Subject: Vacuum desiccator for light-sensitive samples

Hello,

Our customers run small test laboratories. They dry, degas and store samples that ultraviolet and blue light spoil. We want to sell them a box-shaped vacuum desiccator for the bench, tinted so that the samples keep and can still be seen. We expect to sell 3,000 a year at a middle price.

It should hold at least 10 litres and take up no more than 360 mm of bench width, 320 mm of depth and 300 mm of height, closed and without hoses. Empty, it should weigh under 5 kg. Two units get stacked, and each must be loaded without unstacking. Inside we need two shelves, each for four 90 mm dishes and 2.5 kg. On some days a 110 mm beaker must fit with both shelves in. It also needs room for 0.4 litre of silica gel. Shelves and gel holder come out without tools for washing in mild detergent.

It stands under full vacuum for days, at 10 to 35 °C, with people beside it. We want it to survive twice that load. With the pump off, pressure should rise by no more than 5 kPa overnight. The vapour is water; no solvents, no autoclave.

The user must be able to pump down, shut off, and let in air or dry gas. Both lines are vacuum hose of 8 mm bore, and nothing in the path should be narrower than 4 mm. The vacuum must be readable at a glance, without electricity. Some customers will add a fitting of their own with a G1/4 shank and nut, so please leave a closed place for one.

Opening, closing and working the gas controls should take one gloved hand and under 20 N. Access should open by at least 90 degrees.

We make laboratory ware. We have moulding, machining and assembly in house, and regular suppliers for sheet metal, castings, rubber, glass, extrusions, springs and standard parts.

Regards,
Product management

## Design

**What the air does to a box**

Full vacuum is 0.1 MPa on every face. Over the area inside a door seal of roughly 215 x 245 mm that is about 5 kN, held for days. Polycarbonate (PC) is the obvious clear material: it is tough if something goes wrong near people, it takes an amber tint, and water vapour at room temperature doesn't hurt it. But it creeps and crazes, so I keep lasting tension under about 14 MPa, although it yields only near 62.

Flat walls are the first idea. A flat panel 208 x 238 and 4.5 thick, simply supported, sees about 0.35 x 0.1 x 208² / 4.5² = 75 MPa, which is past yield. To get down to 14 MPa it needs 10.4 mm. Six such walls weigh nearly 4 kg before flanges, shelves, valve and gauge, which leaves little of the 5 kg. Clear PC that thick is also a poor moulding, so the box would be sheet with eight glued seams to leak.

So I curve the walls and keep them at 4.5 mm, about my limit for sound moulding here; the side panels' borders, where the plastic enters, go to 5.7. Roof and floor are arches of 345 mm radius, the back and sides are low blended pyramids, and the door is a dome. They carry the air mostly in compression, and a frame of flanges, ladder ribs and edge beams takes the thrust. Nine stays, 16 mm apart, run under the roof, down the back and beneath the floor, where cross ribs make them a grid.

**Where it opens**

Stacked units must load separately, which rules out a lid on top. The front opens. The opening is 208 x 238 and the chamber 210 deep: 473 cm² x 21 cm is 9.9 litres. Draft takes a little back, and the bulges and the dome add about 2, so the chamber holds about 12.

**A body that leaves its mould**

The core must come out through the door opening, and side bulges would lock it in. A collapsing core could mould the body in one piece, but at 3,000 a year I don't want such a tool. Instead each side is its own panel, vibration welded onto a ledge in the body. The air presses the panel onto its ledge, though the border's bending still pries at the weld. The price is two long seams that can leak. Each bay leaves 1.5 mm round the panel for the welding stroke, and the ledge has a flash trap and a stop for the melt.

Separate panels also make the rails easy. Four levels, 47 mm apart, are moulded on each panel, with a guard above each rail so that a drawn shelf can't tip. With shelves on the first and fourth levels there are 134 mm between them. The fourth level then has only about 18 mm up to the roof stays, enough for flat dishes.

**A door that seals before the pump pulls**

A solid cord seal at even 1 N/mm round a loop of some 870 mm would push back with almost 900 N, half of it at the latch. That isn't work for one gloved hand. I use a silicone lip instead, leaning outward so that the outside air presses it onto the body. Latched, the door's land stands 1 mm off the body and the lip bends by 0.9. As the pump pulls, the door settles that millimetre and the land takes the 5 kN; slots in the hinge blocks let it move. A tongue enters the opening, and a 30 degree wedge at its root closes the play from 0.8 to 0.2, so door and mouth prop each other.

The dome has an outside radius of 285. Its membrane stress is 0.1 x 283 / (2 x 4.5) = 3.1 MPa. Snap-through matters more: the ideal sphere gives 1.21 x 2300 x (4.5/283)² = 0.70 MPa, and real shallow shells reach only a part of that. I estimate a little over 0.3 MPa, still to be tested.

The latch is a polypropylene (PP) flap on two pins at the right edge. Its hook draws the door in over a ramp, and two sprung fingers click behind strikers. The strikers run along the door's travel, so settling doesn't release them.

**One lever for three jobs**

Two stopcocks, one for the pump and one for venting, would need another hole and more seals. One three-way valve does it. A tapered PTFE plug has an axial bore open to the chamber and one side hole under the lever. Lever to a barb opens that barb; lever upright or down shuts both. PTFE creeps, so a wave spring keeps the taper seated with 20 N, and an O-ring seals the stem. The barbs have 9.5 mm crests for the 8 mm hose. The narrowest passage is about 4.7 mm, where a barb's bore meets the taper.

The valve sits in a plain port in the right wall: O-ring outside, nut inside, its hexagon in a shallow socket so that the lever can't turn it loose. The left wall has the same hole, closed by a plug. That is the place for the customer's G1/4 fitting, so it has no socket: a head wider than 21.3 mm would stand on the socket's edge and not seal. Instead its face is flat and lies 1.2 mm further out, level with the top of the boss, and the nut's seat moves out with it. The side's bulge starts 5.5 mm above the port's centre and climbs 16 in 39, so it reaches this face, 2.7 above its foot, 12.1 mm from the centre. That leaves 24 mm clear.

**Reading the vacuum**

A bought Bourdon gauge needs no power. I sink it in a boss in the door, where it faces the user and takes no bench width. Its stem carries a bush that slides in an O-ring in the boss's floor, so the three flange screws don't have to pull the seal into line.

**Making and buying**

At 3,000 a year moulds pay for the plastic pieces: PC for body, panels, door and shelves, PP for tray, latch and fittings. The two side panels differ only at the port, so one mould makes both, with changeable inserts there. Vibration welding is neither in house nor with a regular supplier, so we must still settle who does it. The gasket and the EPDM feet are pressed rubber. The plug of the valve is turned from rod, which keeps a parting line off its taper. Hinge pins are turned from stainless bar. Gauge, spring, O-rings, latch pins, screws, inserts, washer and clips are bought.

**Order of assembly**

Weld the panels into the body, anneal it and push in the feet. Build the valve, then mount valve and plug from outside and run their nuts on through the opening, with a spanner on the plug's hexagon, and slide in tray and shelves. Screw the bush onto the gauge, set the inserts and the O-ring in the door, push the gauge in, drive the screws and press in the gasket. Hang the door on its pins and clip them, then fit the latch.

**Check against the brief**

- Volume: met, about 12 litres, specified at 11.
- Bench space: met, 325 wide over hinge block and lever cap, 286 deep over the gauge, 271 high.
- Mass: met, 37 N to lift is 3.8 kg against 5, specified at 4.2 kg.
- Stacking and loading apart: met. Feet drop 2 mm into recesses, and the door is in front.
- Shelves: two dishes side by side need 180 mm, and the guards leave about 188 between them; two deep they fit on the 204. The shelves are specified for 30 N each; 25 N gives about 3 MPa at the ribs' lower edges. Met with the shelf home; half drawn out, it hangs on the rails' front ends and the guards, to be tested.
- Beaker with both shelves in: met, 134 mm.
- Silica gel: met, the tray holds about 0.57 litre to the brim.
- Removal without tools: met. PC and PP stand mild detergent.
- Vacuum for days: missed as yet. I estimate nearly 14 MPa at the panels' lower borders, so there is little margin. The roots of the four corner rungs reach 15 to 16, over my limit. They lie outside the pressure wall, but they brace the frame that takes its thrust, so before release their roots must be made strong enough to stay under 14 MPa. A thicker rung is also stiffer and draws more load, so its thickness and root radius have to be worked out with the whole frame under vacuum, and the panels' borders and welds with them. The model doesn't have these stronger roots yet. The long vacuum test comes after that. The roof sags by about 1.5 mm.
- Twice the load: to be tested, behind a guard. The door's snap-through sets the limit, and must first be worked out with the dome's moulded unevenness and creep. If it comes out under 0.2 MPa, the dome needs more rise, as its wall is already at my limit for moulding.
- Pressure rise overnight: to be tested. Gasket, two ports, the valve's taper and stem, gauge and two weld seams can all leak.
- 10 to 35 °C: specified for 5 to 40, but not shown yet; hot creep is part of the long vacuum test, and the leak test must run at both ends.
- Light: amber PC should stop ultraviolet and blue; transmission to be tested, and with it how well the samples can be seen.
- Pumping down, shutting off, letting in air or gas: met, with one lever.
- Hose and passage: met as drawn, 4.7 mm against 4. But 0.1 mm on the taper's diameter shifts the plug by 1 mm, and beyond about 0.9 mm the holes overlap by less than 4, so the tolerances of plug and seat have yet to be worked out.
- Vacuum reading: met, with no power.
- Spare G1/4 place: met for a fitting whose head covers the O-ring's 18.6 mm seat and measures no more than 24 mm over its corners. It stands on the left port's flat face, and the plug's own nut holds it.
- Hand forces: estimated at 11 N for the latch, 5 N to push the door shut and 14 N on the lever; to be tested.
- Access: met, the door stops at 100 degrees.
- Middle price: not costed, which must be done before tools are ordered. The large body tool with four slides, and the welding, are the items to watch.

design.py (build123d, millimetres) builds the pieces and their assembly, and ends with product, the parts list, where each made piece names the folder of its shop programs. Its other words: bodies: what moves as one, the first standing still; joins: how the copies of a body hold; joints: a tree, each at 0 in the pose drawn; after: joints that move first; holds_by: the pair that keeps a setting, or hand, or load; stops: copies that meet at the end of a range; followers: pushed along until they touch; order: each copy with the way it comes from, and how far; show: about six seconds of the product at work; comes_out: pulls right out; bends: pressed aside as the other moves; limbs: a latch, tab or flap that bends as part of its piece; carries: the load of its use; yearly: how many are made in a year; spec: the ratings, loads, sizes and flows of such a product; fills: oil, gas, sand, potting or vacuum in a vessel, not drawn. Part 1 of 2:

FILE: design.py
from math import cos, radians, sin, sqrt, tan

from build123d import *


# Cabinet. Body and door have their origin in the middle of the sealing face.
WIDTH, HEIGHT, DEPTH = 250, 262, 230
STACK_RIM, FOOT_H = 4, 5
WALL = 4.5  # thickest wall that moulds in PC
RIB, EDGE_R, POCKET_R = 2.6, 1.5, 1
FLANGE, DECK, WEB = 4, 4, 3.2  # as stout as will mould without lumps where they meet, to carry walls this thin
DRAFT, CORE_DRAFT = 1, 0.6
OPEN_W, OPEN_H, ARCH_R, OPEN_R = 208, 238, 345, 6
BACK_Y = 210  # inside of the rear flange
MID_Y, MID_Z, TOP_Z = 116.5, FOOT_H + HEIGHT / 2, HEIGHT / 2 + STACK_RIM
BAY_W, BAY_H = 188, 213  # the bay in each side, between ladder rib, rear flange and edge beams
RIB_PITCH, GRIP_W, BRACE_L = 21, 105, 21
BACK_BULGE = (186, 190, 0, DEPTH - BACK_Y - WALL)  # width, height, offset of the base, rise
BULGE_FLAT, BULGE_BLEND = (70, 78), 45
RUNG_Z = (48, 70, 92, 114)  # the last stands off the edge beam's web, so that they form no lump
LADDER_T, CORNER_WEB = 4, 1.5  # the ladder rib rings the mouth and carries its corners under vacuum; the web beside them is cored out
ROOF_W, ROOF_CELLS, CROSS_BEAM_W, CROSS_BEAM_DROP = 210, 10, 19, 1
CROSS_BEAM_RAIL = 4.2
FOOT_X, FOOT_Y, FOOT_D = 115, 11, 16
STUD_D, STUD_BARB, STUD_HEAD_H = 7, 0.7, 2.5
RECESS_D, RECESS_DEPTH = 17, 2

# Stays: ribs that run under the roof, down both faces of the back and beneath the floor. With them these walls bear 3 bar
STAY_COUNT, STAY_PITCH, STAY_T, STAY_DRAFT = 9, 16, 2.4, 0.5
STAY_TIP, STAY_FROM, STAY_RAMP, STAY_DEPTH, STAY_KNEE = 1, 10, 12, 16, (26, 14)
JOIST_COUNT, JOIST_PITCH, KEEL = 10, 17, 2.5  # cross ribs beneath the floor; that grid stands proud of the frame, and clears a stacked unit

# Side panels, about the middle of the weld face. The bulges would lock a solid core, so each is moulded apart and vibration welded
# onto a ledge in its bay; the ledge is the side wall at its full thickness, and leans with the core's draft
LEDGE_X, PANEL_PLAY = 107.2, 1.5  # the play leaves room for the welder's stroke of 0.9
WELD_W, TRAP_W, WELD_STOP, TRAP_DEPTH = 6, 2.5, 1.5, 1  # from the edge inward: the panel's bead, then the ledge's flash trap and melt stop
WELD_MELT = 0.6  # the panel is drawn standing on its bead, before that melts down to the stop
SIDE_BULGE = (164, 172, 8, 16)  # rise gives the inside width of 250
HAUNCH = 1.2  # the wall thickens inward toward the border, which bends most under vacuum
RAIL_Z, RAIL_PITCH, RAIL_COUNT, RAIL_OUT, RAIL_L, RAIL_T = -65, 47, 4, 12, 144, 2.4
GUARD_GAP = 7.6  # a guard over each rail keeps a drawn shelf from tipping

# Ports: G1/4 spigots (ISO 228) in plain holes, O-ring outside, nut inside
G14_D, G14_PITCH = 13.16, 1.337
PORT_X, PORT_Z, PORT_BOSS_D, PORT_HOLE_D = 7.8, -83.5, 29, 13.5
SEAL_BORE, SEAL_CORD, SEAL_SEAT_D, SEAL_SEAT_DEPTH = 14, 2, 18.6, 1.6
SPIGOT_L, SPIGOT_BORE, HEX_AF, HEX_D, HEX_T = 18, 6.5, 21, 23, 3
NUT_AF, NUT_T, PLUG_HEAD_T = 17, 12, 4.5
NUT_SEAT_X, NUT_SEAT_D = WELD_MELT + HAUNCH, 21  # a spot face, on which the nut turns clear of the body's ledge
SOCKET_DEPTH, SOCKET_PLAY = 1.2, 0.3  # holds the hexagon, so that the lever can't turn the valve loose

# Door
DOOR_GAP, DOOR_FRONT, RIM_T, RIM_R, CORNER_HOLE_D, CORNER_HOLE_IN = 4, 26, 4, 13, 4.5, 4.8
DOME_R, DOME_TOP = 285, 47  # deep enough that this wall doesn't snap through at 3 bar
DOME_SIDE, DOME_DRAFT, DOME_BLEND = 3.8, 2, 2.5
GATE_D, GATE_H = 21, 0.5
LAND_GAP, LAND_W, GROOVE_W, GROOVE_DEPTH = 1, 2, 6, 4.5
TONGUE_T, TONGUE_L, TONGUE_PLAY = 2.8, 3.5, 0.8  # under vacuum the tongue props the mouth, and the mouth keeps the dome from spreading
WEDGE_ANGLE, WEDGE_PLAY = 30, 0.2  # the tongue's root is a wedge that takes up its play as the door settles
GASKET_FOOT, GASKET_BARB, LIP_X, LIP_T, LIP_TIP, LIP_LEAN, LIP_PRESS = 3, 0.3, 1.2, 1.8, 0.4, 3.2, 0.9

# Hinges
HINGE_X, HINGE_Y, HINGE_Z, DOOR_SWING = -135, -10, 70, 100
BLOCK_W, BLOCK_H, BLOCK_WALL, EAR_T, BLOCK_HOLE_D, BLOCK_HOLE_PITCH = 20, 58, 3.6, 4.2, 2.5, 20
KNUCKLE_R, KNUCKLE_H, KNUCKLE_LEAVES, LEAF_GAP, STOP_L = 5.5, 49.2, 4, 2.4, 9
HINGE_PIN_D, KNUCKLE_PLAY, HINGE_PLAY = 5, 0.1, 0.2  # the pin is a slip fit, held by a clip between the middle leaves
CLIP_GROOVE_D, CLIP_GROOVE_W, CLIP_D, CLIP_T = 4, 0.8, 9, 0.7  # DIN 6799

# Latch, about its pins
LATCH_X, LATCH_Y, LATCH_SWING = 128.5, 9.5, 60
LATCH_PIN_D, LUG_HOLE_D, LUG_R, LUG_Z = 4, 4.3, 3.8, (15, 19)
PIN_RIDGE = 0.08
HEEL_L, HEEL_T, HEEL_Z = 10, 2.5, (24, 34)
LATCH_L, LATCH_TAIL, LATCH_H, LATCH_T, LATCH_R, BARREL_R, BARREL_H = 41, 6.5, 74, 2.5, 8, 5, 82
WINDOW_L, WINDOW_H, SCOOP_R = 23, 38.4, 200
CATCH_Y, CATCH_OUT, CATCH_H, CATCH_LAND, RAMP_ANGLE = 20, 5.6, 44, 3.6, 35
HOOK_TIP, HOOK_LAND, HOOK_T, HOOK_H = 0.1, 1.4, 3, 48  # tip and land are measured out from the door's side
# Two fingers under the latch bend upright and click behind strikers that run along the door's travel, so its settling doesn't free them
FINGER_Z, FINGER_T, FINGER_X, FINGER_ROOT, FINGER_L = 32, 2.8, (0.5, 5), 8, 20.5
BEAD_X, BEAD_H, BEAD_L, BEAD_BITE, BEAD_ANGLE, STRIKER_T = 1.9, 1.3, 3, 0.9, 50, 3

# Gauge: flanged, 60 mm case, G1/4 back stem
GAUGE_X, GAUGE_Z, GAUGE_Y = -63, 80, 49.5
BOSS_D, BOSS_BORE, BOSS_DRAFT = 82, 77.5, 3
FLANGE_D, FLANGE_T, CASE_D, CASE_DEPTH, BEZEL_D, BEZEL_H, DIAL_D = 80, 1.5, 60, 27.5, 62, 5, 53
SCREW_CIRCLE, SCREW_D, SCREW_L = 72, 4, 8
FLANGE_HOLE_D = 5.2  # wide, so that the gauge goes where its bush is centred
INSERT_D, INSERT_L, SCREW_BOSS_D = 5, 8, 10  # the hole; the insert's knurl, 0.4 larger, melts into it
STEM_AF, STEM_NECK, STEM_L, TIP_D, TIP_L, TIP_CORD = 14, 8, 11, 5, 2, 2.5  # G1/4 B stem to EN 837
BUSH_D, BUSH_HEAD, BUSH_FLOOR, BUSH_HOLE_D = 17, 3.3, 2.5, 3  # seals on the stem's end, and slides in an O-ring in the door
GLAND_CORD, GLAND_D, GLAND_DEPTH, PILOT_D, PILOT_L = 2.5, 21, 3.3, 17.2, 3.7  # the pilot centres the bush in its O-ring
DIAL_SWEEP, DIAL_ZERO, DIAL_SCREW_AT = 270, -45, (4.5, -15.5)

# Three-way valve, along x from the face that seats on the port
NECK_D, NECK_L, BARREL_D, BARREL_END = 12, 11, 23, 39
NECK_RIB = 4  # stout enough for a knock on the lever
THREAD_D, THREAD_PITCH, THREAD_END = 22, 1.5, 47.5  # the collar is screwed tight onto this end
SEAT_FROM, SEAT_TO, SEAT_D, SEAT_TAPER, SEAT_PRESS = 14, 36.5, 17.4, 0.1, 0.04
BARB_X, BARB_ROOT_D, BARB_ROOT_L, BARB_L, BARB_BORE = 28, 13.5, 24, 46, 5
BARB_CREST, BARB_WAIST, BARB_TIP, BARB_COUNT, BARB_PITCH = 9.5, 8.5, 7.4, 3, 6  # for vacuum hose of 8 bore
ROTOR_FROM, ROTOR_SHOULDER, ROTOR_END, JOURNAL_D, ROTOR_BORE = 16, 41.5, 57.5, 17.2, 6.5
RING_X, RING_GROOVE_D, RING_GROOVE_W = 38.5, 14.1, 2.65
SHIM_T, SPRING_D, SPRING_BORE, SPRING_FREE, SPRING_FORCE = 0.5, 16, 11, 12.5, 20  # the spring keeps the taper seated as it creeps or cools
SPRING_H = THREAD_END - ROTOR_SHOULDER - SHIM_T
SHAFT_D, SHAFT_AF, FLATS_FROM, SHAFT_PILOT, SHAFT_PILOT_DEPTH = 10, 7.5, 50.5, 2.3, 10
COLLAR_D, COLLAR_FROM, COLLAR_END, FLUTES, FLUTE_D, FLUTE_DEPTH = 26, 40, 49.5, 12, 4.5, 0.9
HUB_D, HUB_FROM, HUB_END = 20, 51, 63
LEVER_L, ARM_H, TIP_H, TIP_DROP, LEVER_WALL, LEVER_DRAFT = 38, 15, 10, 2, 2, 3
CAP_D, CAP_RISE = 13, 1.8
CAP_SEAT_D, CAP_PLUG_L, CAP_BEAD, CAP_PRESS = 12, 3, 0.22, 0.06
LEVER_SCREW_D, LEVER_SCREW_L, LEVER_WEB = 2.9, 9.5, 2

# Shelves and tray
SHELF_W, SHELF_L, SHELF_H, SHELF_T = 202, 204, 6.5, 3
SHELF_RIM, SHELF_RIB, SHELF_R, SHELF_CELLS, SHELF_HOLE_D = 2.5, 1.8, 4, 6, 4
TRAY_W, TRAY_L, TRAY_H, TRAY_T, TRAY_RIM, TRAY_SLOPE, TRAY_R, TRAY_BLEND = 158, 194, 24, 2, 4.5, 10, 16, 8
SHELF_Y, TRAY_Y = BACK_Y - 0.5 - SHELF_L / 2, 8 + TRAY_L / 2

LOW = (Align.CENTER, Align.CENTER, Align.MIN)
HIGH = (Align.CENTER, Align.CENTER, Align.MAX)
RAMP, STEEP = tan(radians(RAMP_ANGLE)), tan(radians(BEAD_ANGLE))
REARWARD = Plane((0, 0, 0), x_dir=(-1, 0, 0), z_dir=(0, 1, 0))
LEDGE = Location((LEDGE_X, MID_Y, 0), (0, 0, CORE_DRAFT))
PORTHOLE_W, PORTHOLE_H = (size - 2 * (PANEL_PLAY + WELD_W + TRAP_W + WELD_STOP) for size in (BAY_W, BAY_H))
KNUCKLE_HOLE_D, LATCH_PIN_L = HINGE_PIN_D + KNUCKLE_PLAY, BARREL_H / 2 - LUG_Z[0]
STAY_X = [STAY_PITCH * (k - (STAY_COUNT - 1) / 2) for k in range(STAY_COUNT)]
CORNERS = [(x, y) for x in (-FOOT_X, FOOT_X) for y in (FOOT_Y, DEPTH - FOOT_Y)]


def polar(radius, angle):
    return radius * cos(radians(angle)), radius * sin(radians(angle))


def opening(grow=0, inset=0):
    """The door opening: upright sides between two arches. An inset keeps the radii."""
    with BuildSketch() as outline:
        Rectangle(OPEN_W + 2 * (grow - inset), 2 * OPEN_H)
        for side in (1, -1):
            with Locations((0, side * (OPEN_H / 2 - inset - ARCH_R))):
                Circle(ARCH_R + grow, mode=Mode.INTERSECT)
        fillet(outline.vertices(), OPEN_R + grow)
    return outline.sketch


def bulge(plane, width, height, shift, rise):
    """A low, blended pyramid that stiffens a wall."""
    (x0, x1), (z0, z1) = span(BULGE_FLAT[0], width / 2), span(BULGE_FLAT[1], height / 2 + shift)
    with BuildPart() as pyramid:
        with Locations(plane), Locations((0, shift)):
            Wedge(width, rise, height, x0, z0, x1, z1, rotation=(90, 0, 0), align=(Align.CENTER, Align.MIN, Align.CENTER))
        fillet(pyramid.edges() - pyramid.faces().sort_by(SortBy.AREA)[-1].edges(), BULGE_BLEND)
    return pyramid.part


def chamber(grow=0):
    """The room inside the body, or with grow = WALL the outside of its shell."""
    with BuildPart() as room:
        with BuildSketch(REARWARD):
            add(opening(grow))
        extrude(amount=BACK_Y + grow, taper=CORE_DRAFT)
        add(bulge(REARWARD.offset(BACK_Y + grow), *BACK_BULGE))
    return room.part


def span(size, middle=0):
    return middle - size / 2, middle + size / 2


def between(limits, ribs, thick=RIB):
    """The gaps that ribs at these places leave between two limits."""
    faces = [limits[0], *(face for rib in ribs for face in span(thick, rib)), limits[1]]
    return list(zip(faces[::2], faces[1::2]))


def pockets(plane, cells, depth):
    """Drafted pockets sunk into a plane, one for each pair of spans."""
    sunk = []
    for (u0, u1), (v0, v1) in cells:
        with BuildPart() as pocket:
            with BuildSketch(plane), Locations(((u0 + u1) / 2, (v0 + v1) / 2)):
                RectangleRounded(u1 - u0, v1 - v0, POCKET_R)
            extrude(amount=-depth, taper=CORE_DRAFT)
        sunk.append(pocket.part)
    return sunk


def side_pockets(cells, floor):
    """Pockets in both sides, down to x = floor."""
    mouth = LATCH_X + 2 * LUG_R
    right = pockets(Plane.YZ.offset(mouth), cells, mouth - floor)
    return right + [pocket.mirror(Plane.YZ) for pocket in right]


def portholes():
    return side_pockets([(span(PORTHOLE_W, MID_Y), span(PORTHOLE_H))], LEDGE_X - RAIL_OUT)


def bays():
    ledge = Plane(LEDGE * Plane.YZ.location)
    with BuildPart() as bay:
        add(side_pockets([(span(BAY_W, MID_Y), span(BAY_H))], OPEN_W / 2)[0])
        split(bisect_by=ledge)
        # flash trap
        with BuildSketch(ledge):
            add(rim(WELD_W))
            add(rim(WELD_W + TRAP_W), mode=Mode.SUBTRACT)
        extrude(amount=-TRAP_DEPTH)
    return [bay.part, bay.part.mirror(Plane.YZ)]


def frame_pockets():
    """All that is hollowed out of the cube to leave flanges, ladder ribs, a cross beam, and edge beams with their grips."""
    bay, beam = span(BAY_W, MID_Y), BAY_H / 2 + WEB
    channel, low, high = (FLANGE, bay[0] - LADDER_T), (DECK - HEIGHT / 2, -beam), (beam, TOP_Z - DECK)
    ribs = [MID_Y + way * (GRIP_W / 2 + k * RIB_PITCH) for way, k in ((-1, 1), (-1, 0), (1, 0), (1, 1))]
    rungs = [*between((low[0], -LUG_Z[1]), [-z for z in RUNG_Z[::-1]]), span(2 * LUG_Z[0]), *between((LUG_Z[1], high[1]), RUNG_Z)]
    side = side_pockets([(channel, rungs[0]), (channel, rungs[-1])] + [(y, z) for y in between(bay, ribs) for z in (low, high)], ROOF_W / 2 + WEB)
    side += side_pockets([(channel, z) for z in rungs[1:-1]], ROOF_W / 2 + CORNER_WEB)
    fore, ladder, aft = between(bay, span(CROSS_BEAM_W, MID_Y), CROSS_BEAM_RAIL)
    across = between(span(ROOF_W), [RIB_PITCH * (k - ROOF_CELLS / 2) for k in range(1, ROOF_CELLS)])
    top, sunk = Plane.XY.offset(TOP_Z), TOP_Z - BAY_H / 2 + WALL
    roof = pockets(top, [(x, y) for x in across for y in (channel, ladder)] + [(span(ROOF_W), y) for y in (fore, aft)], sunk)
    joists = between(bay, [MID_Y + JOIST_PITCH * (k - (JOIST_COUNT - 1) / 2) for k in range(JOIST_COUNT)], STAY_T)
    floor = pockets(top, [(x, y) for x in between(span(ROOF_W), STAY_X, STAY_T) for y in joists] + [(x, channel) for x in across], sunk)
    back, inside = REARWARD.offset(DEPTH), (span(WIDTH - 2 * FLANGE), (low[0], high[1]))
    rear = pockets(back, [(x, inside[1]) for x in between(inside[0], STAY_X, STAY_T)], DEPTH - BACK_Y - WALL)
    return [*side, *roof, *(pocket.mirror(Plane.XY) for pocket in floor), *rear]


def stays():
    """The stays' inner part: under the roof, across the hollow of the back, and a knee to the floor. They thicken with the core's draft."""
    crown, (run, rise) = OPEN_H / 2, STAY_KNEE
    edge = crown - STAY_DEPTH - BACK_Y * tan(radians(CORE_DRAFT))
    with BuildPart() as blades:
        with BuildSketch(REARWARD.offset(DEPTH)), GridLocations(STAY_PITCH, 0, STAY_COUNT, 1):
            Rectangle(STAY_TIP + 2 * (DEPTH - STAY_FROM) * tan(radians(STAY_DRAFT)), HEIGHT)
        extrude(amount=STAY_FROM - DEPTH, taper=STAY_DRAFT)
        with BuildSketch(Plane.YZ):
            Polygon((0, -HEIGHT), (BACK_Y - run, -HEIGHT), (BACK_Y - run, -crown), (BACK_Y, run - crown), (BACK_Y, edge - rise), (BACK_Y - run, edge),
                    (STAY_FROM + STAY_RAMP, crown - STAY_DEPTH), (STAY_FROM, crown), (0, crown), align=None)
        extrude(amount=WIDTH, both=True, mode=Mode.SUBTRACT)
        add(chamber(WALL / 2), mode=Mode.INTERSECT)
    return blades.part


def make_body(knuckle_hole_d=KNUCKLE_HOLE_D):
    pitch = (KNUCKLE_H + LEAF_GAP) / KNUCKLE_LEAVES
    leaves = [z + pitch * (k - (KNUCKLE_LEAVES - 1) / 2) for z in (-HINGE_Z, HINGE_Z) for k in range(KNUCKLE_LEAVES)]
    with BuildPart() as body:
        with Locations((0, DEPTH / 2, STACK_RIM / 2)):
            Box(WIDTH, DEPTH, HEIGHT + STACK_RIM)
        fillet(body.edges(), EDGE_R)
        # hinge knuckles; the radial face of each arm stops the door
        with BuildSketch(*[Plane.XY.offset(z) for z in leaves]), Locations((HINGE_X, HINGE_Y)):
            root = EDGE_R - WIDTH / 2 - HINGE_X
            Circle(KNUCKLE_R)
            Polygon((0, 0), (KNUCKLE_R, 0), (KNUCKLE_R + 0.1, KNUCKLE_R), (root, -HINGE_Y), (root, FLANGE + 1 - HINGE_Y), polar(STOP_L, 180 - DOOR_SWING), align=None)
            Circle(knuckle_hole_d / 2, mode=Mode.SUBTRACT)
        extrude(amount=(pitch - LEAF_GAP) / 2, both=True)
        # latch lug, which the side pockets trim to two rungs
        with BuildSketch(), Locations((LATCH_X, LATCH_Y)):
            with Locations((-LUG_R, 0)):
                SlotCenterToCenter(2 * LUG_R, 2 * LUG_R)
            Circle(LUG_HOLE_D / 2, mode=Mode.SUBTRACT)
        extrude(amount=LUG_Z[1] + 1, both=True)
        # stacking recesses, holes for the feet, and the outer faces of cross beam and keel
        with Locations(*[(x, y, TOP_Z) for x, y in CORNERS]):
            Cone(RECESS_D / 2 - 0.3, RECESS_D / 2, RECESS_DEPTH, align=HIGH, mode=Mode.SUBTRACT)
        with Locations(*[(x, y, -HEIGHT / 2) for x, y in CORNERS]):
            Cylinder(STUD_D / 2, DECK + 1, align=LOW, mode=Mode.SUBTRACT)
        add(pockets(Plane.XY.offset(TOP_Z), [(span(ROOF_W), span(2 * CROSS_BEAM_W, MID_Y))], CROSS_BEAM_DROP), mode=Mode.SUBTRACT)
        add(pockets(Plane.XY.offset(-HEIGHT / 2), [(span(ROOF_W - 2 * WEB), span(BAY_W + 2 * WEB - 1, MID_Y))], KEEL))
        add(pockets(REARWARD.offset(DEPTH), [(span(STAY_COUNT * STAY_PITCH), (DECK - HEIGHT / 2, TOP_Z - DECK))], 1), mode=Mode.SUBTRACT)
        add(frame_pockets(), mode=Mode.SUBTRACT)
        # a brace across each corner of the rear rim
        with BuildSketch(REARWARD.offset(BACK_Y + WALL)), Locations((0, STACK_RIM / 2)):
            for x, z in ((1, 1), (1, -1), (-1, 1), (-1, -1)):
                with Locations((x * (WIDTH / 2 - FLANGE - BRACE_L / 2), z * ((HEIGHT + STACK_RIM) / 2 - DECK - BRACE_L / 2))):
                    Rectangle(BRACE_L * sqrt(2) + RIB + 1, RIB, rotation=-45 * x * z)
        extrude(amount=DEPTH - BACK_Y - WALL - 1, taper=CORE_DRAFT)
        add(chamber(WALL))
        add([chamber(), *bays(), *portholes()], mode=Mode.SUBTRACT)
        add(stays())
    return body.part


def hexagon(play=0):
    """The hexagon of the fittings, with turned corners."""
    with BuildSketch() as outline:
        RegularPolygon((HEX_AF + play) / 2, 6, major_radius=False, rotation=30)
        Circle((HEX_D + play) / 2, mode=Mode.INTERSECT)
    return outline.sketch


def rim(inset):
    """The outline of a side panel, drawn in by inset."""
    with BuildSketch() as outline:
        RectangleRounded(BAY_W - 2 * (PANEL_PLAY + inset), BAY_H - 2 * (PANEL_PLAY + inset), EDGE_R)
    return outline.sketch


def make_side_panel(rise=0):
    """The right panel, whose port has a socket for the valve. With a rise the port is flat, and it and the nut's seat lie further out."""
    inner, outer, port = (Plane.YZ.offset(x) for x in (WELD_MELT, WELD_MELT + HAUNCH + WALL, PORT_X + rise))
    hollow = (*SIDE_BULGE[:-1], SIDE_BULGE[-1] + HAUNCH)
    reach = WELD_MELT + hollow[-1] + 1 + RAIL_OUT
    root = 2 * reach * tan(radians(DRAFT))
    with BuildPart() as panel:
        with BuildSketch(inner):
            add(rim(0))
        extrude(amount=HAUNCH + WALL, taper=DRAFT)
        # weld bead
        with BuildSketch(inner):
            add(rim(0))
            add(rim(WELD_W), mode=Mode.SUBTRACT)
        extrude(amount=-WELD_MELT)
        add(bulge(outer, *SIDE_BULGE))
        with BuildPart() as boss:
            with Locations(port.offset(SOCKET_DEPTH - rise)), Locations((0, PORT_Z)):
                Cone(PORT_BOSS_D / 2 + 0.5, PORT_BOSS_D / 2, WALL + SOCKET_DEPTH, align=HIGH)
            fillet(boss.edges().group_by(Axis.X)[-1], EDGE_R)
        if not rise:
            with BuildSketch(port), Locations((0, PORT_Z)):
                add(hexagon(SOCKET_PLAY))
            extrude(amount=SOCKET_DEPTH, taper=-DRAFT, mode=Mode.SUBTRACT)
        add(bulge(inner, *hollow), mode=Mode.SUBTRACT)
        with Locations(Plane.YZ.offset(NUT_SEAT_X + rise)), Locations((0, PORT_Z)):
            Cone(NUT_SEAT_D / 2 + 0.5, NUT_SEAT_D / 2, HAUNCH + rise, align=HIGH, mode=Mode.SUBTRACT)
        with Locations(port), Locations((0, PORT_Z)):
            CounterBoreHole(PORT_HOLE_D / 2, SEAL_SEAT_D / 2, SEAL_SEAT_DEPTH, 2 * WALL)
            Cylinder(SEAL_SEAT_D / 2, WALL, align=LOW, mode=Mode.SUBTRACT)
        # shelf rails and their guards bridge the bulge, and run out before its edge
        with BuildPart():
            with BuildSketch(Plane.YZ.offset(reach - RAIL_OUT)), Locations(*[(0, RAIL_Z + k * RAIL_PITCH) for k in range(RAIL_COUNT)]):
                with Locations((0, -RAIL_T / 2), (0, GUARD_GAP + RAIL_T / 2)):
                    Rectangle(RAIL_L + root, RAIL_T + root)
            extrude(amount=-reach, taper=DRAFT)
            with BuildPart(mode=Mode.INTERSECT):
                add(bulge(outer.offset(-WALL / 2), *SIDE_BULGE))
                with BuildSketch(), Locations((WELD_MELT + HAUNCH + WALL / 2, 0)):
                    Trapezoid(RAIL_L + WALL, RAIL_OUT + WALL, 45, rotation=90, align=(Align.CENTER, Align.MIN))
                extrude(amount=BAY_H / 2, both=True)
    return panel.part


def make_left_side_panel():
    """Its port is flat, level with the top of the boss, so that a customer's fitting can seal there."""
    return make_side_panel(SOCKET_DEPTH)


def dome(grow=0):
    """The room inside the door's dome, or with grow = WALL its outside."""
    with BuildPart() as cap:
        with BuildSketch(Plane.XZ.offset(-TONGUE_L)):
            add(opening(min(grow, DOME_SIDE) - TONGUE_T, TONGUE_PLAY))
        extrude(amount=DOME_TOP + TONGUE_L + 1)
        draft(cap.faces() - cap.faces().filter_by(Axis.Y), Plane.XZ.offset(-TONGUE_L), DOME_DRAFT)
        with Locations(Location((0, DOME_R - DOME_TOP), (0, 45, 0))):
            Sphere(DOME_R - WALL + grow, mode=Mode.INTERSECT)
        fillet(cap.faces().filter_by(GeomType.SPHERE).edges(), DOME_BLEND)
    return cap.part


def loop(*profile):
    """A section carried round the opening; x counts outward from the inner land."""
    with BuildPart() as ring:
        with BuildSketch(), Locations((OPEN_W / 2 + LAND_W, 0)):
            Polygon(*profile, align=None)
        sweep(path=Plane.XZ * opening(LAND_W).wire())
    return ring.part


def make_door():
    back, floor, front = (Plane.XZ.offset(y) for y in (DOOR_GAP, DOOR_GAP + WALL, DOOR_FRONT))
    depth, boss_h, gauge = DOOR_FRONT - DOOR_GAP, GAUGE_Y - DOOR_GAP - WALL, (GAUGE_X, GAUGE_Z)
    blocks = [(HINGE_X, z) for z in (-HINGE_Z, HINGE_Z)]
    with BuildPart() as door:
        with BuildSketch(back):
            RectangleRounded(WIDTH, HEIGHT, 2 * EDGE_R)
            with Locations(*[(x + RIM_T / 2, z) for x, z in blocks]):
                RectangleRounded(BLOCK_W + RIM_T, BLOCK_H, 2 * EDGE_R)
        extrude(amount=depth, taper=CORE_DRAFT)
        fillet(door.faces().sort_by(Axis.Y)[0].edges(), 1)
        with BuildSketch(front):
            RectangleRounded(WIDTH - 2 * RIM_T, HEIGHT - 2 * RIM_T, RIM_R)
        extrude(amount=WALL - depth, taper=CORE_DRAFT, mode=Mode.SUBTRACT)
        with BuildSketch(back), GridLocations(WIDTH - 2 * CORNER_HOLE_IN, HEIGHT - 2 * CORNER_HOLE_IN, 2, 2):
            Circle(CORNER_HOLE_D / 2)
        extrude(amount=depth - WALL, taper=DRAFT, mode=Mode.SUBTRACT)
        # catch: a ledge with a lead-in, cored from behind; above and below it a striker, whose ridge the latch's bead clicks behind
        root, edge = CATCH_Y - DOOR_GAP, CATCH_OUT - 0.3
        with BuildSketch(), Locations((WIDTH / 2, -CATCH_Y)):
            Polygon((-1, root), (-1, 0), (CATCH_LAND, 0), (edge, (edge - CATCH_LAND) * RAMP), (CATCH_OUT, root), align=None)
        extrude(amount=CATCH_H / 2, both=True)
        bite = BEAD_BITE + (FINGER_ROOT + FINGER_L - LATCH_Y - DOOR_GAP) * tan(radians(CORE_DRAFT)) / cos(radians(BEAD_ANGLE))
        crest, clear = BEAD_X + bite / STEEP, 0.2
        with BuildSketch(back):
            with Locations((WIDTH / 2, FINGER_Z + BEAD_H)):
                Polygon((-1, clear), (BEAD_X - clear / STEEP, clear), (crest, -bite), (edge, (edge - crest) * RAMP - bite), (edge, STRIKER_T), (-1, STRIKER_T), align=None)
            mirror(about=Plane.XZ)
        extrude(amount=root + 1, taper=CORE_DRAFT)
        with BuildSketch(back), Locations((WIDTH / 2, 0)):
            SlotOverall(CATCH_H - 2 * RIB, RIM_T, rotation=90)
        extrude(amount=CATCH_Y - DOOR_GAP - RIM_T, taper=DRAFT, mode=Mode.SUBTRACT)
        # hinge blocks: hollow, with slots so that the door can settle under vacuum
        with BuildSketch(back), Locations(*[(x + BLOCK_WALL / 2 - 0.2, z) for x, z in blocks]):
            Rectangle(BLOCK_W - BLOCK_WALL - 0.4, BLOCK_H - 2 * EAR_T)
        extrude(amount=depth - BLOCK_WALL, taper=CORE_DRAFT, mode=Mode.SUBTRACT)
        with BuildSketch(back), Locations(*[(x - BLOCK_W / 2, z) for x, z in blocks]):
            Rectangle(BLOCK_W, BLOCK_H - 2 * EAR_T)
        extrude(amount=-HINGE_Y - DOOR_GAP, taper=CORE_DRAFT, mode=Mode.SUBTRACT)
        add(hinge_slot(), mode=Mode.SUBTRACT)
        add(block_holes(), mode=Mode.SUBTRACT)
        # gasket lands, the tongue that enters the opening, dome and gauge boss
        with BuildSketch(back):
            add(opening(2 * LAND_W + GROOVE_W))
        extrude(amount=LAND_GAP - DOOR_GAP, taper=DRAFT)
        with BuildPart() as tongue:
            with BuildSketch(REARWARD.offset(-LAND_GAP)):
                add(opening(inset=TONGUE_PLAY))
            extrude(amount=LAND_GAP + TONGUE_L, taper=DRAFT)
            chamfer(tongue.faces().sort_by(Axis.Y)[-1].edges(), 1)
        toe, run = -LAND_W - WEDGE_PLAY, 2 * LAND_GAP * tan(radians(WEDGE_ANGLE))
        add(loop((toe, -LAND_GAP), (toe - run, LAND_GAP), (toe - run, -2 * LAND_GAP)))
        with BuildPart():
            add(dome(WALL))
            with Locations(Plane.XZ.offset(GAUGE_Y)), Locations(gauge):
                Cone(BOSS_D / 2 + GAUGE_Y * tan(radians(BOSS_DRAFT)), BOSS_D / 2, GAUGE_Y, rotation=(0, 0, 135), align=HIGH)
            split(bisect_by=back)
        with BuildPart(mode=Mode.SUBTRACT):
            add(dome())
            with Locations(back), Locations(gauge):
                Cone(BOSS_BORE / 2 + 2.5, BOSS_BORE / 2 + 3.2, DOME_TOP, rotation=(0, 0, 135), align=LOW, mode=Mode.SUBTRACT)
                Box(BOSS_D / 2, BOSS_D / 2, WALL, align=(Align.MAX, Align.MIN, Align.MIN), mode=Mode.SUBTRACT)
        with BuildPart(mode=Mode.SUBTRACT):
            with BuildSketch(Plane.XZ.offset(GAUGE_Y)), Locations(gauge):
                Circle(BOSS_BORE / 2)
                with PolarLocations(SCREW_CIRCLE / 2, 3, 90):
                    Circle(SCREW_BOSS_D / 2, mode=Mode.SUBTRACT)
            extrude(amount=-boss_h, taper=CORE_DRAFT)
        with Locations(Plane.XZ.offset(GAUGE_Y)), Locations(gauge), PolarLocations(SCREW_CIRCLE / 2, 3, 90):
            Cylinder(INSERT_D / 2, INSERT_L, align=HIGH, mode=Mode.SUBTRACT)
            Cone(INSERT_D / 2 - 0.55, INSERT_D / 2 - 0.1, boss_h - 0.5, align=HIGH, mode=Mode.SUBTRACT)
        with Locations(floor), Locations(gauge):
            Cone(GLAND_D / 2 + 1.5, GLAND_D / 2 + 2, GLAND_DEPTH + PILOT_L, align=HIGH)
            CounterBoreHole(PILOT_D / 2, GLAND_D / 2, GLAND_DEPTH, GLAND_DEPTH + PILOT_L)
        with Locations(Plane.XZ.offset(DOME_TOP + GATE_H)):
            Cylinder(GATE_D / 2, 2 * GATE_H, align=HIGH)
        # gasket groove
        lean, bottom = GROOVE_DEPTH * tan(radians(DRAFT)), -LAND_GAP - GROOVE_DEPTH
        add(loop((0, -LAND_GAP), (lean, bottom), (GROOVE_W - lean, bottom), (GROOVE_W, -LAND_GAP)), mode=Mode.SUBTRACT)
    return door.part


def hinge_slot():
    with BuildPart() as slot:
        with BuildSketch(), Locations((HINGE_X, HINGE_Y - LAND_GAP / 2 - HINGE_PLAY / 2)):
            SlotCenterToCenter(LAND_GAP, HINGE_PIN_D + HINGE_PLAY, rotation=90)
        extrude(amount=HEIGHT, both=True)
    return slot.part


def block_holes():
    with BuildPart() as holes:
        with BuildSketch(Plane.YZ.offset(HINGE_X)), GridLocations(0, 2 * HINGE_Z, 1, 2), Locations((HINGE_Y - 8, 0)):
            with GridLocations(0, BLOCK_HOLE_PITCH, 1, 2):
                Circle(BLOCK_HOLE_D / 2)
        extrude(amount=-3 * BLOCK_W)
    return holes.part


def make_gasket():
    """A barbed foot that wedges in the groove, and a lip that leans outward so that the air presses it down."""
    floor = -LAND_GAP - GROOVE_DEPTH
    top, tip = floor + GASKET_FOOT, LIP_X + LIP_LEAN
    return loop((0.1, floor), (GROOVE_W - 0.1, floor), (GROOVE_W + GASKET_BARB, top), (LIP_X + LIP_T / 2, top), (tip + LIP_TIP / 2, LIP_PRESS),
                (tip - LIP_TIP / 2, LIP_PRESS), (LIP_X - LIP_T / 2, top), (-GASKET_BARB, top))


def make_latch():
    """A flap whose hook draws the door in and holds it, whose fingers click it shut, and whose nose is scooped for a fingertip."""
    inner, side, hook = BARREL_R - LATCH_T, WIDTH / 2 - LATCH_X, -CATCH_Y - LATCH_Y
    tip, toe = side + HOOK_TIP, side + HOOK_LAND
    under = Plane.YZ.offset(inner)
    with BuildPart() as latch:
        with BuildSketch() as profile:
            Polygon((0, LATCH_TAIL), (0, -BARREL_R), (inner, -BARREL_R - 1), (inner, hook - HOOK_T), (0, hook - HOOK_T), (0, -LATCH_L), (BARREL_R, -LATCH_L), (BARREL_R, LATCH_TAIL - 0.1), align=None)
            fillet(profile.vertices().group_by(Axis.X)[-1], LATCH_T - 0.1)
        extrude(amount=LATCH_H / 2, both=True)
        with BuildSketch(Plane.YZ):
            RectangleRounded(2 * LATCH_L + 0.2, LATCH_H, LATCH_R)
        extrude(amount=2 * BARREL_R, taper=DRAFT, mode=Mode.INTERSECT)
        with Locations(Plane.XZ.offset(HOOK_T - hook)), Locations((inner - SCOOP_R, 0)):
            Cylinder(SCOOP_R, LATCH_L, align=LOW, mode=Mode.SUBTRACT)
        with BuildPart() as barrel:
            Cylinder(BARREL_R, BARREL_H)
            fillet(barrel.edges().filter_by(GeomType.CIRCLE), LATCH_T)
        with BuildPart():
            with BuildSketch():
                Polygon((BARREL_R - 1, hook + 0.05), (toe, hook), (tip, hook - (toe - tip) * RAMP), (tip, hook - HOOK_T + 0.1), (BARREL_R - 1, hook - HOOK_T - 0.05), align=None)
            extrude(amount=HOOK_H, both=True)
            with BuildSketch(Plane.YZ.offset(BARREL_R)):
                Rectangle(3 * LATCH_L, HOOK_H)
            extrude(amount=-2 * BARREL_R, taper=DRAFT, mode=Mode.INTERSECT)
        # each finger is a rib, slit from the plate, with a bead at its tip
        near, far, end = side + FINGER_X[0], side + FINGER_X[1], -FINGER_ROOT - FINGER_L
        with BuildPart():
            with BuildSketch(under), Locations((end / 2, FINGER_Z - FINGER_T / 2)):
                Rectangle(-end, FINGER_T + 0.1)
            extrude(amount=near - inner, taper=DRAFT)
            with Locations((far, -FINGER_ROOT, FINGER_Z)):
                Box(LATCH_T, LATCH_L, 3 * FINGER_T, align=(Align.MIN, Align.MAX, Align.CENTER), mode=Mode.SUBTRACT)
            with BuildSketch(Plane.XZ.offset(-end - BEAD_L)), Locations((side, FINGER_Z)):
                Polygon((FINGER_X[0], -0.1), (BEAD_X + (BEAD_H + 0.1) / STEEP, -0.1), (BEAD_X, BEAD_H), align=None)
            extrude(amount=BEAD_L - 0.2)
            mirror(about=Plane.XY)
        # heels, drawn as they lie in the open latch, stop it on the back of the front flange
        flange = FLANGE + 0.2 - LATCH_Y
        with BuildPart():
            with BuildSketch(Plane.YZ), Locations(*[(0, way * z) for z in HEEL_Z for way in (1, -1)]):
                Rectangle(3 * BARREL_R, HEEL_T + 0.4)
            extrude(amount=-3 * BARREL_R, taper=DRAFT)
            with BuildSketch(), Locations(Rot(0, 0, -LATCH_SWING)):
                Polygon((0, 0), polar(LATCH_TAIL - 0.2, 90 + LATCH_SWING), (-HEEL_L, flange), (HEEL_T - HEEL_L, flange), (0, 1 - BARREL_R), align=None)
            extrude(amount=BARREL_H, both=True, mode=Mode.INTERSECT)
        # window, and room for the lugs
        with BuildPart(mode=Mode.SUBTRACT):
            with BuildSketch():
                Circle(LUG_R + 0.5)
                with Locations(Rot(0, 0, -LATCH_SWING)):
                    Rectangle(BARREL_R, 2 * LUG_R + 1, align=(Align.MAX, Align.CENTER))
                    with Locations((side + 0.5, 0)):
                        Rectangle(BARREL_R, 4 * BARREL_R, align=(Align.MAX, Align.CENTER))
                Polygon((-2 * BARREL_R, BARREL_R), (-2 * BARREL_R, -WINDOW_L - 0.3), (2 * BARREL_R, 0.3 - WINDOW_L), (2 * BARREL_R, EDGE_R), (0, EDGE_R + 0.3), align=None)
            extrude(amount=WINDOW_H, both=True)
            with BuildSketch(Plane.YZ.offset(-2 * BARREL_R)):
                RectangleRounded(2 * WINDOW_L + 1, WINDOW_H + 0.5, EDGE_R)
            extrude(amount=4 * BARREL_R, taper=DRAFT, mode=Mode.INTERSECT)
        Cylinder(LATCH_PIN_D / 2, BARREL_H, mode=Mode.SUBTRACT)
    return latch.part


def make_shelf():
    pitch = [(size - 2 * SHELF_RIM + SHELF_RIB) / SHELF_CELLS for size in (SHELF_W, SHELF_L)]
    with BuildPart() as shelf:
        with BuildSketch():
            RectangleRounded(SHELF_W, SHELF_L, SHELF_R + SHELF_RIM)
        extrude(amount=SHELF_H, taper=DRAFT)
        with BuildSketch():
            with GridLocations(*pitch, SHELF_CELLS, SHELF_CELLS):
                RectangleRounded(pitch[0] - SHELF_RIB, pitch[1] - SHELF_RIB, SHELF_R)
        extrude(amount=SHELF_H - SHELF_T, taper=DRAFT, mode=Mode.SUBTRACT)
        with BuildSketch():
            with GridLocations(*pitch, SHELF_CELLS, SHELF_CELLS):
                Circle(SHELF_HOLE_D / 2)
            with GridLocations(*pitch, SHELF_CELLS - 1, SHELF_CELLS - 1):
                Circle(SHELF_HOLE_D / 2 - 0.5)
        extrude(amount=SHELF_H, taper=DRAFT, mode=Mode.SUBTRACT)
    return shelf.part


def pan(inset):
    """The tray below its rim, drawn in by inset."""
    with BuildPart() as solid:
        with BuildSketch(Plane.XY.offset(TRAY_H)):
            RectangleRounded(TRAY_W - 2 * inset, TRAY_L - 2 * inset, TRAY_R + TRAY_RIM - inset)
        extrude(amount=inset - TRAY_RIM + TRAY_T - TRAY_H, taper=TRAY_SLOPE)
        fillet(solid.faces().sort_by(Axis.Z)[0].edges(), TRAY_BLEND + TRAY_RIM - TRAY_T - inset)
    return solid.part


def make_tray():
    with BuildPart() as tray:
        with BuildSketch(Plane.XY.offset(TRAY_H)):
            RectangleRounded(TRAY_W, TRAY_L, TRAY_R + TRAY_RIM)
        extrude(amount=-TRAY_T, taper=DRAFT)
        add(pan(TRAY_RIM - TRAY_T))
        add(pan(TRAY_RIM), mode=Mode.SUBTRACT)
    return tray.part


def turned(*profile):
    """A solid of revolution about x, from (x, diameter) corners."""
    with BuildPart() as solid:
        with BuildSketch():
            Polygon(*[(x, d / 2) for x, d in profile], align=None)
        revolve(axis=Axis.X)
    return solid.part


def spigot(head):
    """A G1/4 spigot under a hexagon."""
    with BuildPart() as fitting:
        with BuildSketch(Plane.YZ):
            add(hexagon())
        extrude(amount=head, taper=DRAFT)
        add(turned((-SPIGOT_L, 0), (-SPIGOT_L, G14_D - 1.6), (0.8 - SPIGOT_L, G14_D), (0, G14_D), (0, 0)))
    return fitting.part


def seat_d(x):
    return SEAT_D - SEAT_TAPER * (SEAT_TO - x)


def valve_bore():
    return turned((SEAT_FROM, 0), (SEAT_FROM, seat_d(SEAT_FROM)), (SEAT_TO, SEAT_D), (THREAD_END - 1, SEAT_D), (THREAD_END, SEAT_D + 1), (THREAD_END, 0))


def make_valve_body():
    teeth = [(BARB_L - k * BARB_PITCH + rise, d) for k in range(BARB_COUNT, 0, -1) for rise, d in ((0, BARB_WAIST), (0.2, BARB_CREST))]
    barb = turned((0, 0), (0, BARB_ROOT_D + 1), (BARB_ROOT_L - 1, BARB_ROOT_D), (BARB_ROOT_L, BARB_CREST), *teeth, (BARB_L - 1.5, BARB_WAIST + 0.2), (BARB_L, BARB_TIP), (BARB_L, 0))
    passage = turned((0, 0), (0, BARB_BORE - 0.4), (BARB_L, BARB_BORE + 0.45), (BARB_L, 0))
    ways = [Location((BARB_X, 0, 0), (0, 0, turn)) for turn in (90, -90)]
    with BuildPart() as valve:
        add(spigot(HEX_T))
        add(turned((0, 0), (0, HEX_AF - 0.4), (HEX_T, HEX_AF - 0.4), (HEX_T + 0.4, NECK_D), (NECK_L - 0.4, NECK_D), (NECK_L, BARREL_D - 2), (NECK_L + 1, BARREL_D),
                   (BARREL_END - 0.1, BARREL_D), (BARREL_END, THREAD_D), (THREAD_END - 0.8, THREAD_D), (THREAD_END, THREAD_D - 1.6), (THREAD_END, 0)))
        with BuildSketch(Plane.YZ.offset(HEX_T)):
            Rectangle(HEX_AF - 1, NECK_RIB)
            Trapezoid(NECK_RIB + 0.4, HEX_AF / 2 - 0.5, 90 - DRAFT, align=(Align.CENTER, Align.MIN))
            mirror(about=Plane.XZ)
        extrude(amount=NECK_L - HEX_T)
        with Locations(*ways):
            add(barb)
            add(passage, mode=Mode.SUBTRACT)
        add(valve_bore(), mode=Mode.SUBTRACT)
        add(turned((-SPIGOT_L, 0), (-SPIGOT_L, SPIGOT_BORE + 0.6), (SEAT_FROM, SPIGOT_BORE), (SEAT_FROM, 0)), mode=Mode.SUBTRACT)
    return valve.part


ROTOR_PLUG = [(ROTOR_FROM, seat_d(ROTOR_FROM) - 1), (ROTOR_FROM + 0.5, seat_d(ROTOR_FROM + 0.5) + SEAT_PRESS),
              (SEAT_TO - (SEAT_D + SEAT_PRESS - JOURNAL_D) / SEAT_TAPER, JOURNAL_D), (ROTOR_SHOULDER, JOURNAL_D)]
ROTOR_SHAFT = [(ROTOR_SHOULDER, SHAFT_D), (ROTOR_END - 0.5, SHAFT_D), (ROTOR_END, SHAFT_D - 1)]
ROTOR_BORE_END = BARB_X + BARB_BORE


def make_rotor():
    """A 1 in 10 taper plug with an L passage: along the axis from the chamber, then out under the lever."""
    with BuildPart() as rotor:
        add(turned((ROTOR_FROM, 0), *ROTOR_PLUG, *ROTOR_SHAFT, (ROTOR_END, 0)))
        near, far = RING_X - RING_GROOVE_W / 2, RING_X + RING_GROOVE_W / 2
        add(turned((near, RING_GROOVE_D), (near, BARREL_D), (far, BARREL_D), (far, RING_GROOVE_D)), mode=Mode.SUBTRACT)
        for mouth, end, d, way in ((ROTOR_FROM, ROTOR_BORE_END, ROTOR_BORE, 1), (ROTOR_END, ROTOR_END - SHAFT_PILOT_DEPTH, SHAFT_PILOT, -1)):
            add(turned((mouth, 0), (mouth, d), (end, d), (end + way * 0.3 * d, 0)), mode=Mode.SUBTRACT)
        with Locations(Plane.XZ), Locations((BARB_X, 0)):
            Cylinder(BARB_BORE / 2, SEAT_D, align=LOW, mode=Mode.SUBTRACT)
        with BuildSketch(Plane.YZ.offset(FLATS_FROM)), GridLocations(SHAFT_AF + SHAFT_D, 0, 2, 1):
            Rectangle(SHAFT_D, SHAFT_D)
        extrude(amount=SHAFT_D, mode=Mode.SUBTRACT)
    return rotor.part


def make_collar():
    with BuildPart() as collar:
        add(turned((COLLAR_FROM, THREAD_D), (COLLAR_FROM, COLLAR_D), (COLLAR_END - 1, COLLAR_D - 0.4), (COLLAR_END, COLLAR_D - 2.4),
                   (COLLAR_END, SHAFT_D + 0.3), (THREAD_END, SHAFT_D + 0.3), (THREAD_END, THREAD_D)))
        with BuildSketch(Plane.YZ.offset(COLLAR_END)), PolarLocations((COLLAR_D + FLUTE_D) / 2 - FLUTE_DEPTH, FLUTES):
            Circle(FLUTE_D / 2)
        extrude(amount=COLLAR_FROM + 2 - COLLAR_END, taper=DRAFT, mode=Mode.SUBTRACT)
    return collar.part


CAP_SKIRT = [(0, CAP_SEAT_D), (1.6 - CAP_PLUG_L, CAP_SEAT_D), (1 - CAP_PLUG_L, CAP_SEAT_D + 2 * CAP_BEAD), (-CAP_PLUG_L, CAP_SEAT_D - 0.1)]


def make_lever():
    thick, back = HUB_END - HUB_FROM, Plane.YZ.offset(HUB_FROM)
    with BuildPart() as lever:
        with Locations(back):
            Cone(HUB_D / 2, HUB_D / 2 - thick * tan(radians(LEVER_DRAFT)), thick, align=LOW)
        fillet(lever.edges().group_by(Axis.X)[-1], LEVER_WALL)
        for inset, mode in ((0, Mode.ADD), (LEVER_WALL, Mode.SUBTRACT)):
            with BuildPart(mode=mode) as arm:
                root = SHAFT_D / 2 + LEVER_WALL if inset else LEVER_WALL
                with BuildSketch(back):
                    Polygon((-root, inset - ARM_H / 2), (-root, ARM_H / 2 - inset), (inset - LEVER_L, TIP_H / 2 - inset), (inset - LEVER_L, inset - TIP_H / 2), align=None)
                extrude(amount=thick, taper=LEVER_DRAFT)
                slope = (0.5 + TIP_DROP) / LEVER_L
                split(bisect_by=Plane((HUB_END - 0.5 - inset, 0, 0), z_dir=(-1, slope, 0)))
                fillet([e for e in arm.edges() if e.center().X > HUB_FROM + 1], LEVER_WALL - inset / 2)
        with BuildSketch(back):
            Circle(SHAFT_D / 2 + 0.12)
            Rectangle(SHAFT_AF + 0.2, HUB_D, mode=Mode.INTERSECT)
        extrude(amount=ROTOR_END - HUB_FROM, taper=CORE_DRAFT, mode=Mode.SUBTRACT)
        web = ROTOR_END + LEVER_WEB
        add(turned((HUB_END, 0), *[(HUB_END + x, d) for x, d in CAP_SKIRT], (web, CAP_SEAT_D - 0.2), (web, 0)), mode=Mode.SUBTRACT)
        with Locations(Plane.YZ.offset(HUB_END)):
            Hole(LEVER_SCREW_D / 2 + 0.2, thick)
    return lever.part


def make_cap():
    with BuildPart() as cap:
        with BuildSketch():
            with BuildLine():
                rim = Polyline((0.3, 0), (0.3, CAP_SEAT_D / 2 - 1.1), (-CAP_PLUG_L, CAP_SEAT_D / 2 - 1), *[(x, (d + CAP_PRESS) / 2) for x, d in CAP_SKIRT[::-1]], (0, CAP_D / 2), (0.9, CAP_D / 2 - 0.03))
                crown = TangentArc((CAP_RISE, 0), rim @ 1, tangent=(0, 1))
                Line(crown @ 0, rim @ 0)
            make_face()
        revolve(axis=Axis.X)
    return cap.part


def make_plug():
    with BuildPart() as plug:
        add(spigot(PLUG_HEAD_T))
        add(turned((-SPIGOT_L, 0), (-SPIGOT_L, SPIGOT_BORE + 0.6), (1, SPIGOT_BORE), (1, 0)), mode=Mode.SUBTRACT)
    return plug.part


def make_nut():
    with BuildPart() as nut:
        with BuildSketch():
            RegularPolygon(NUT_AF / 2, 6, major_radius=False)
        extrude(amount=NUT_T, taper=DRAFT)
        chamfer(nut.faces().sort_by(Axis.Z)[-1].edges(), 0.6)
        Cylinder(G14_D / 2, NUT_T, align=LOW, mode=Mode.SUBTRACT)
    return nut.part


def make_foot():
    with BuildPart() as foot:
        Cone(FOOT_D / 2 - 0.5, FOOT_D / 2, FOOT_H, align=HIGH)
        fillet(foot.edges().group_by(Axis.Z)[0], EDGE_R)
        Cylinder(STUD_D / 2, DECK + 0.3, align=LOW)
        with Locations((0, 0, DECK + 0.3)):
            Cone(STUD_D / 2 + STUD_BARB, STUD_D / 2 - STUD_BARB, STUD_HEAD_H, align=LOW)
    return foot.part


# The gauge, a bought unit, and its bush: z = 0 is the back of the flange
SHOULDER_Z = -CASE_DEPTH - STEM_NECK
MOUTH_Z, TIP_Z = SHOULDER_Z - 1, SHOULDER_Z - STEM_L - TIP_L


def make_bush():
    with BuildPart() as bush:
        with BuildSketch(Plane.XY.offset(MOUTH_Z)):
            add(hexagon())
        extrude(amount=-BUSH_HEAD, taper=DRAFT)
        with Locations((0, 0, MOUTH_Z)):
            Cone(BUSH_D / 2 - 0.06, BUSH_D / 2 + 0.08, MOUTH_Z - TIP_Z + BUSH_FLOOR, align=HIGH)
            chamfer(bush.edges().group_by(Axis.Z)[0], 0.8)
            CounterBoreHole(BUSH_HOLE_D / 2, G14_D / 2, MOUTH_Z - TIP_Z)
    return bush.part


def make_gauge_case():
    with BuildPart() as case:
        Cylinder(FLANGE_D / 2, FLANGE_T, align=LOW)
        fillet(case.edges().group_by(Axis.Z)[-1], 1)
        Cylinder(CASE_D / 2, CASE_DEPTH, align=HIGH)
        with PolarLocations(SCREW_CIRCLE / 2, 3, 90):
            Cylinder(FLANGE_HOLE_D / 2, FLANGE_T, align=LOW, mode=Mode.SUBTRACT)
    return case.part


def make_gauge_stem():
    with BuildPart() as stem:
        with Locations((0, 0, SHOULDER_Z)):
            Box(STEM_AF, STEM_AF, STEM_NECK, align=LOW)
            Cylinder(G14_D / 2, STEM_L, align=HIGH)
            Cylinder(TIP_D / 2, STEM_L + TIP_L, align=HIGH)
            Cylinder(1.25, STEM_L + TIP_L, align=HIGH, mode=Mode.SUBTRACT)
    return stem.part

def make_gauge_bezel():
    with BuildPart() as bezel:
        with BuildSketch(Plane.XY.offset(FLANGE_T)):
            Circle(BEZEL_D / 2)
            Circle(DIAL_D / 2, mode=Mode.SUBTRACT)
        extrude(amount=BEZEL_H)
        fillet(bezel.edges().group_by(Axis.Z)[-1].sort_by(SortBy.RADIUS)[-1], 3)
    return bezel.part


def make_gauge_window():
    with BuildPart() as window:
        with Locations((0, 0, FLANGE_T + BEZEL_H - 0.5)):
            Cylinder(DIAL_D / 2, 1.5, align=HIGH)
    return window.part


def make_gauge_dial():
    with BuildPart() as dial:
        with BuildSketch(Plane.XY.offset(FLANGE_T)):
            Circle(DIAL_D / 2)
            for count, length, width in ((51, 2.6, 0.3), (11, 4.5, 0.6)):
                with PolarLocations(DIAL_D / 2 - 2 - length / 2, count, DIAL_ZERO, DIAL_SWEEP, endpoint=True):
                    Rectangle(length, width, mode=Mode.SUBTRACT)
        extrude(amount=0.5)
    return dial.part


def make_gauge_dial_screw():
    with BuildPart() as screw:
        Cylinder(1.4, 0.7, align=LOW)
        fillet(screw.edges().group_by(Axis.Z)[-1], 0.5)
    return screw.part


def make_gauge_pointer():
    with BuildPart() as pointer:
        with BuildSketch(Plane.XY.offset(FLANGE_T + 1.4)):
            Circle(2.8)
            with Locations(Rot(0, 0, DIAL_ZERO)):
                Polygon((-13, -1.4), (23.5, -0.25), (23.5, 0.25), (-13, 1.4), align=None)
        extrude(amount=0.5)
        with Locations((0, 0, FLANGE_T + 0.5)):
            Cylinder(1.5, 2, align=LOW)
    return pointer.part


def make_hinge_pin():
    with BuildPart() as pin:
        Cylinder(HINGE_PIN_D / 2, BLOCK_H)
        chamfer(pin.edges().filter_by(GeomType.CIRCLE), HINGE_PIN_D / 10)
        with BuildSketch():
            Circle(HINGE_PIN_D)
            Circle(CLIP_GROOVE_D / 2, mode=Mode.SUBTRACT)
        extrude(amount=CLIP_GROOVE_W / 2, both=True, mode=Mode.SUBTRACT)
    return pin.part


def make_clip():
    with BuildPart() as clip:
        with BuildSketch():
            Circle(CLIP_D / 2)
            Circle(CLIP_GROOVE_D / 2, mode=Mode.SUBTRACT)
            Rectangle(CLIP_D, 0.83 * CLIP_GROOVE_D, align=(Align.MIN, Align.CENTER), mode=Mode.SUBTRACT)
        extrude(amount=CLIP_T)
    return clip.part


def make_latch_pin():
    """Grooved over the half that stays in the latch."""
    with BuildPart() as pin:
        Cylinder(LATCH_PIN_D / 2, LATCH_PIN_L, align=HIGH)
        chamfer(pin.edges().filter_by(GeomType.CIRCLE), LATCH_PIN_D / 10)
        with Locations((0, 0, -1)):
            Cylinder((LATCH_PIN_D + PIN_RIDGE) / 2, LATCH_PIN_L / 2 - 1, align=HIGH)
    return pin.part


def make_ring(bore, outside, height):
    with BuildPart() as ring:
        Cylinder(outside / 2, height, align=LOW)
        Cylinder(bore / 2, height, align=LOW, mode=Mode.SUBTRACT)
    return ring.part


def make_insert():
    with BuildPart() as insert:
        Cylinder(INSERT_D / 2, INSERT_L, align=HIGH)
        Hole(SCREW_D / 2)
    return insert.part


def make_o_ring(bore, cord=SEAL_CORD):
    with BuildPart() as ring:
        Torus((bore + cord) / 2, cord / 2)
    return ring.part


def make_screw(d, length, head_d, head_h, point):
    """A pan-head screw with a cross recess."""
    with BuildPart() as screw:
        Cylinder(head_d / 2, head_h, align=LOW)
        fillet(screw.edges().group_by(Axis.Z)[-1], 0.5 * d)
        Cylinder(d / 2, length, align=HIGH)
        chamfer(screw.edges().group_by(Axis.Z)[0], point)
        with BuildSketch(Plane.XY.offset(head_h)):
            for angle in (0, 90):
                Rectangle(d, d / 4.5, rotation=angle)
        extrude(amount=-0.45 * d, mode=Mode.SUBTRACT)
    return screw.part


# Where things stand
SHELF_Z = [MID_Z + RAIL_Z + k * RAIL_PITCH + (SHELF_W / 2 - LEDGE_X + RAIL_OUT + 1) * tan(radians(DRAFT)) for k in (1, 2)]
TRAY_BLEND_X = TRAY_W / 2 - TRAY_RIM + TRAY_T - (TRAY_H - TRAY_BLEND) * tan(radians(TRAY_SLOPE)) - TRAY_BLEND / cos(radians(TRAY_SLOPE))
TRAY_Z = MID_Z - OPEN_H / 2 + ARCH_R - TRAY_BLEND - sqrt((ARCH_R - TRAY_BLEND) ** 2 - TRAY_BLEND_X**2) + TRAY_Y * tan(radians(CORE_DRAFT))
DIAL_Z = MID_Z + GAUGE_Z
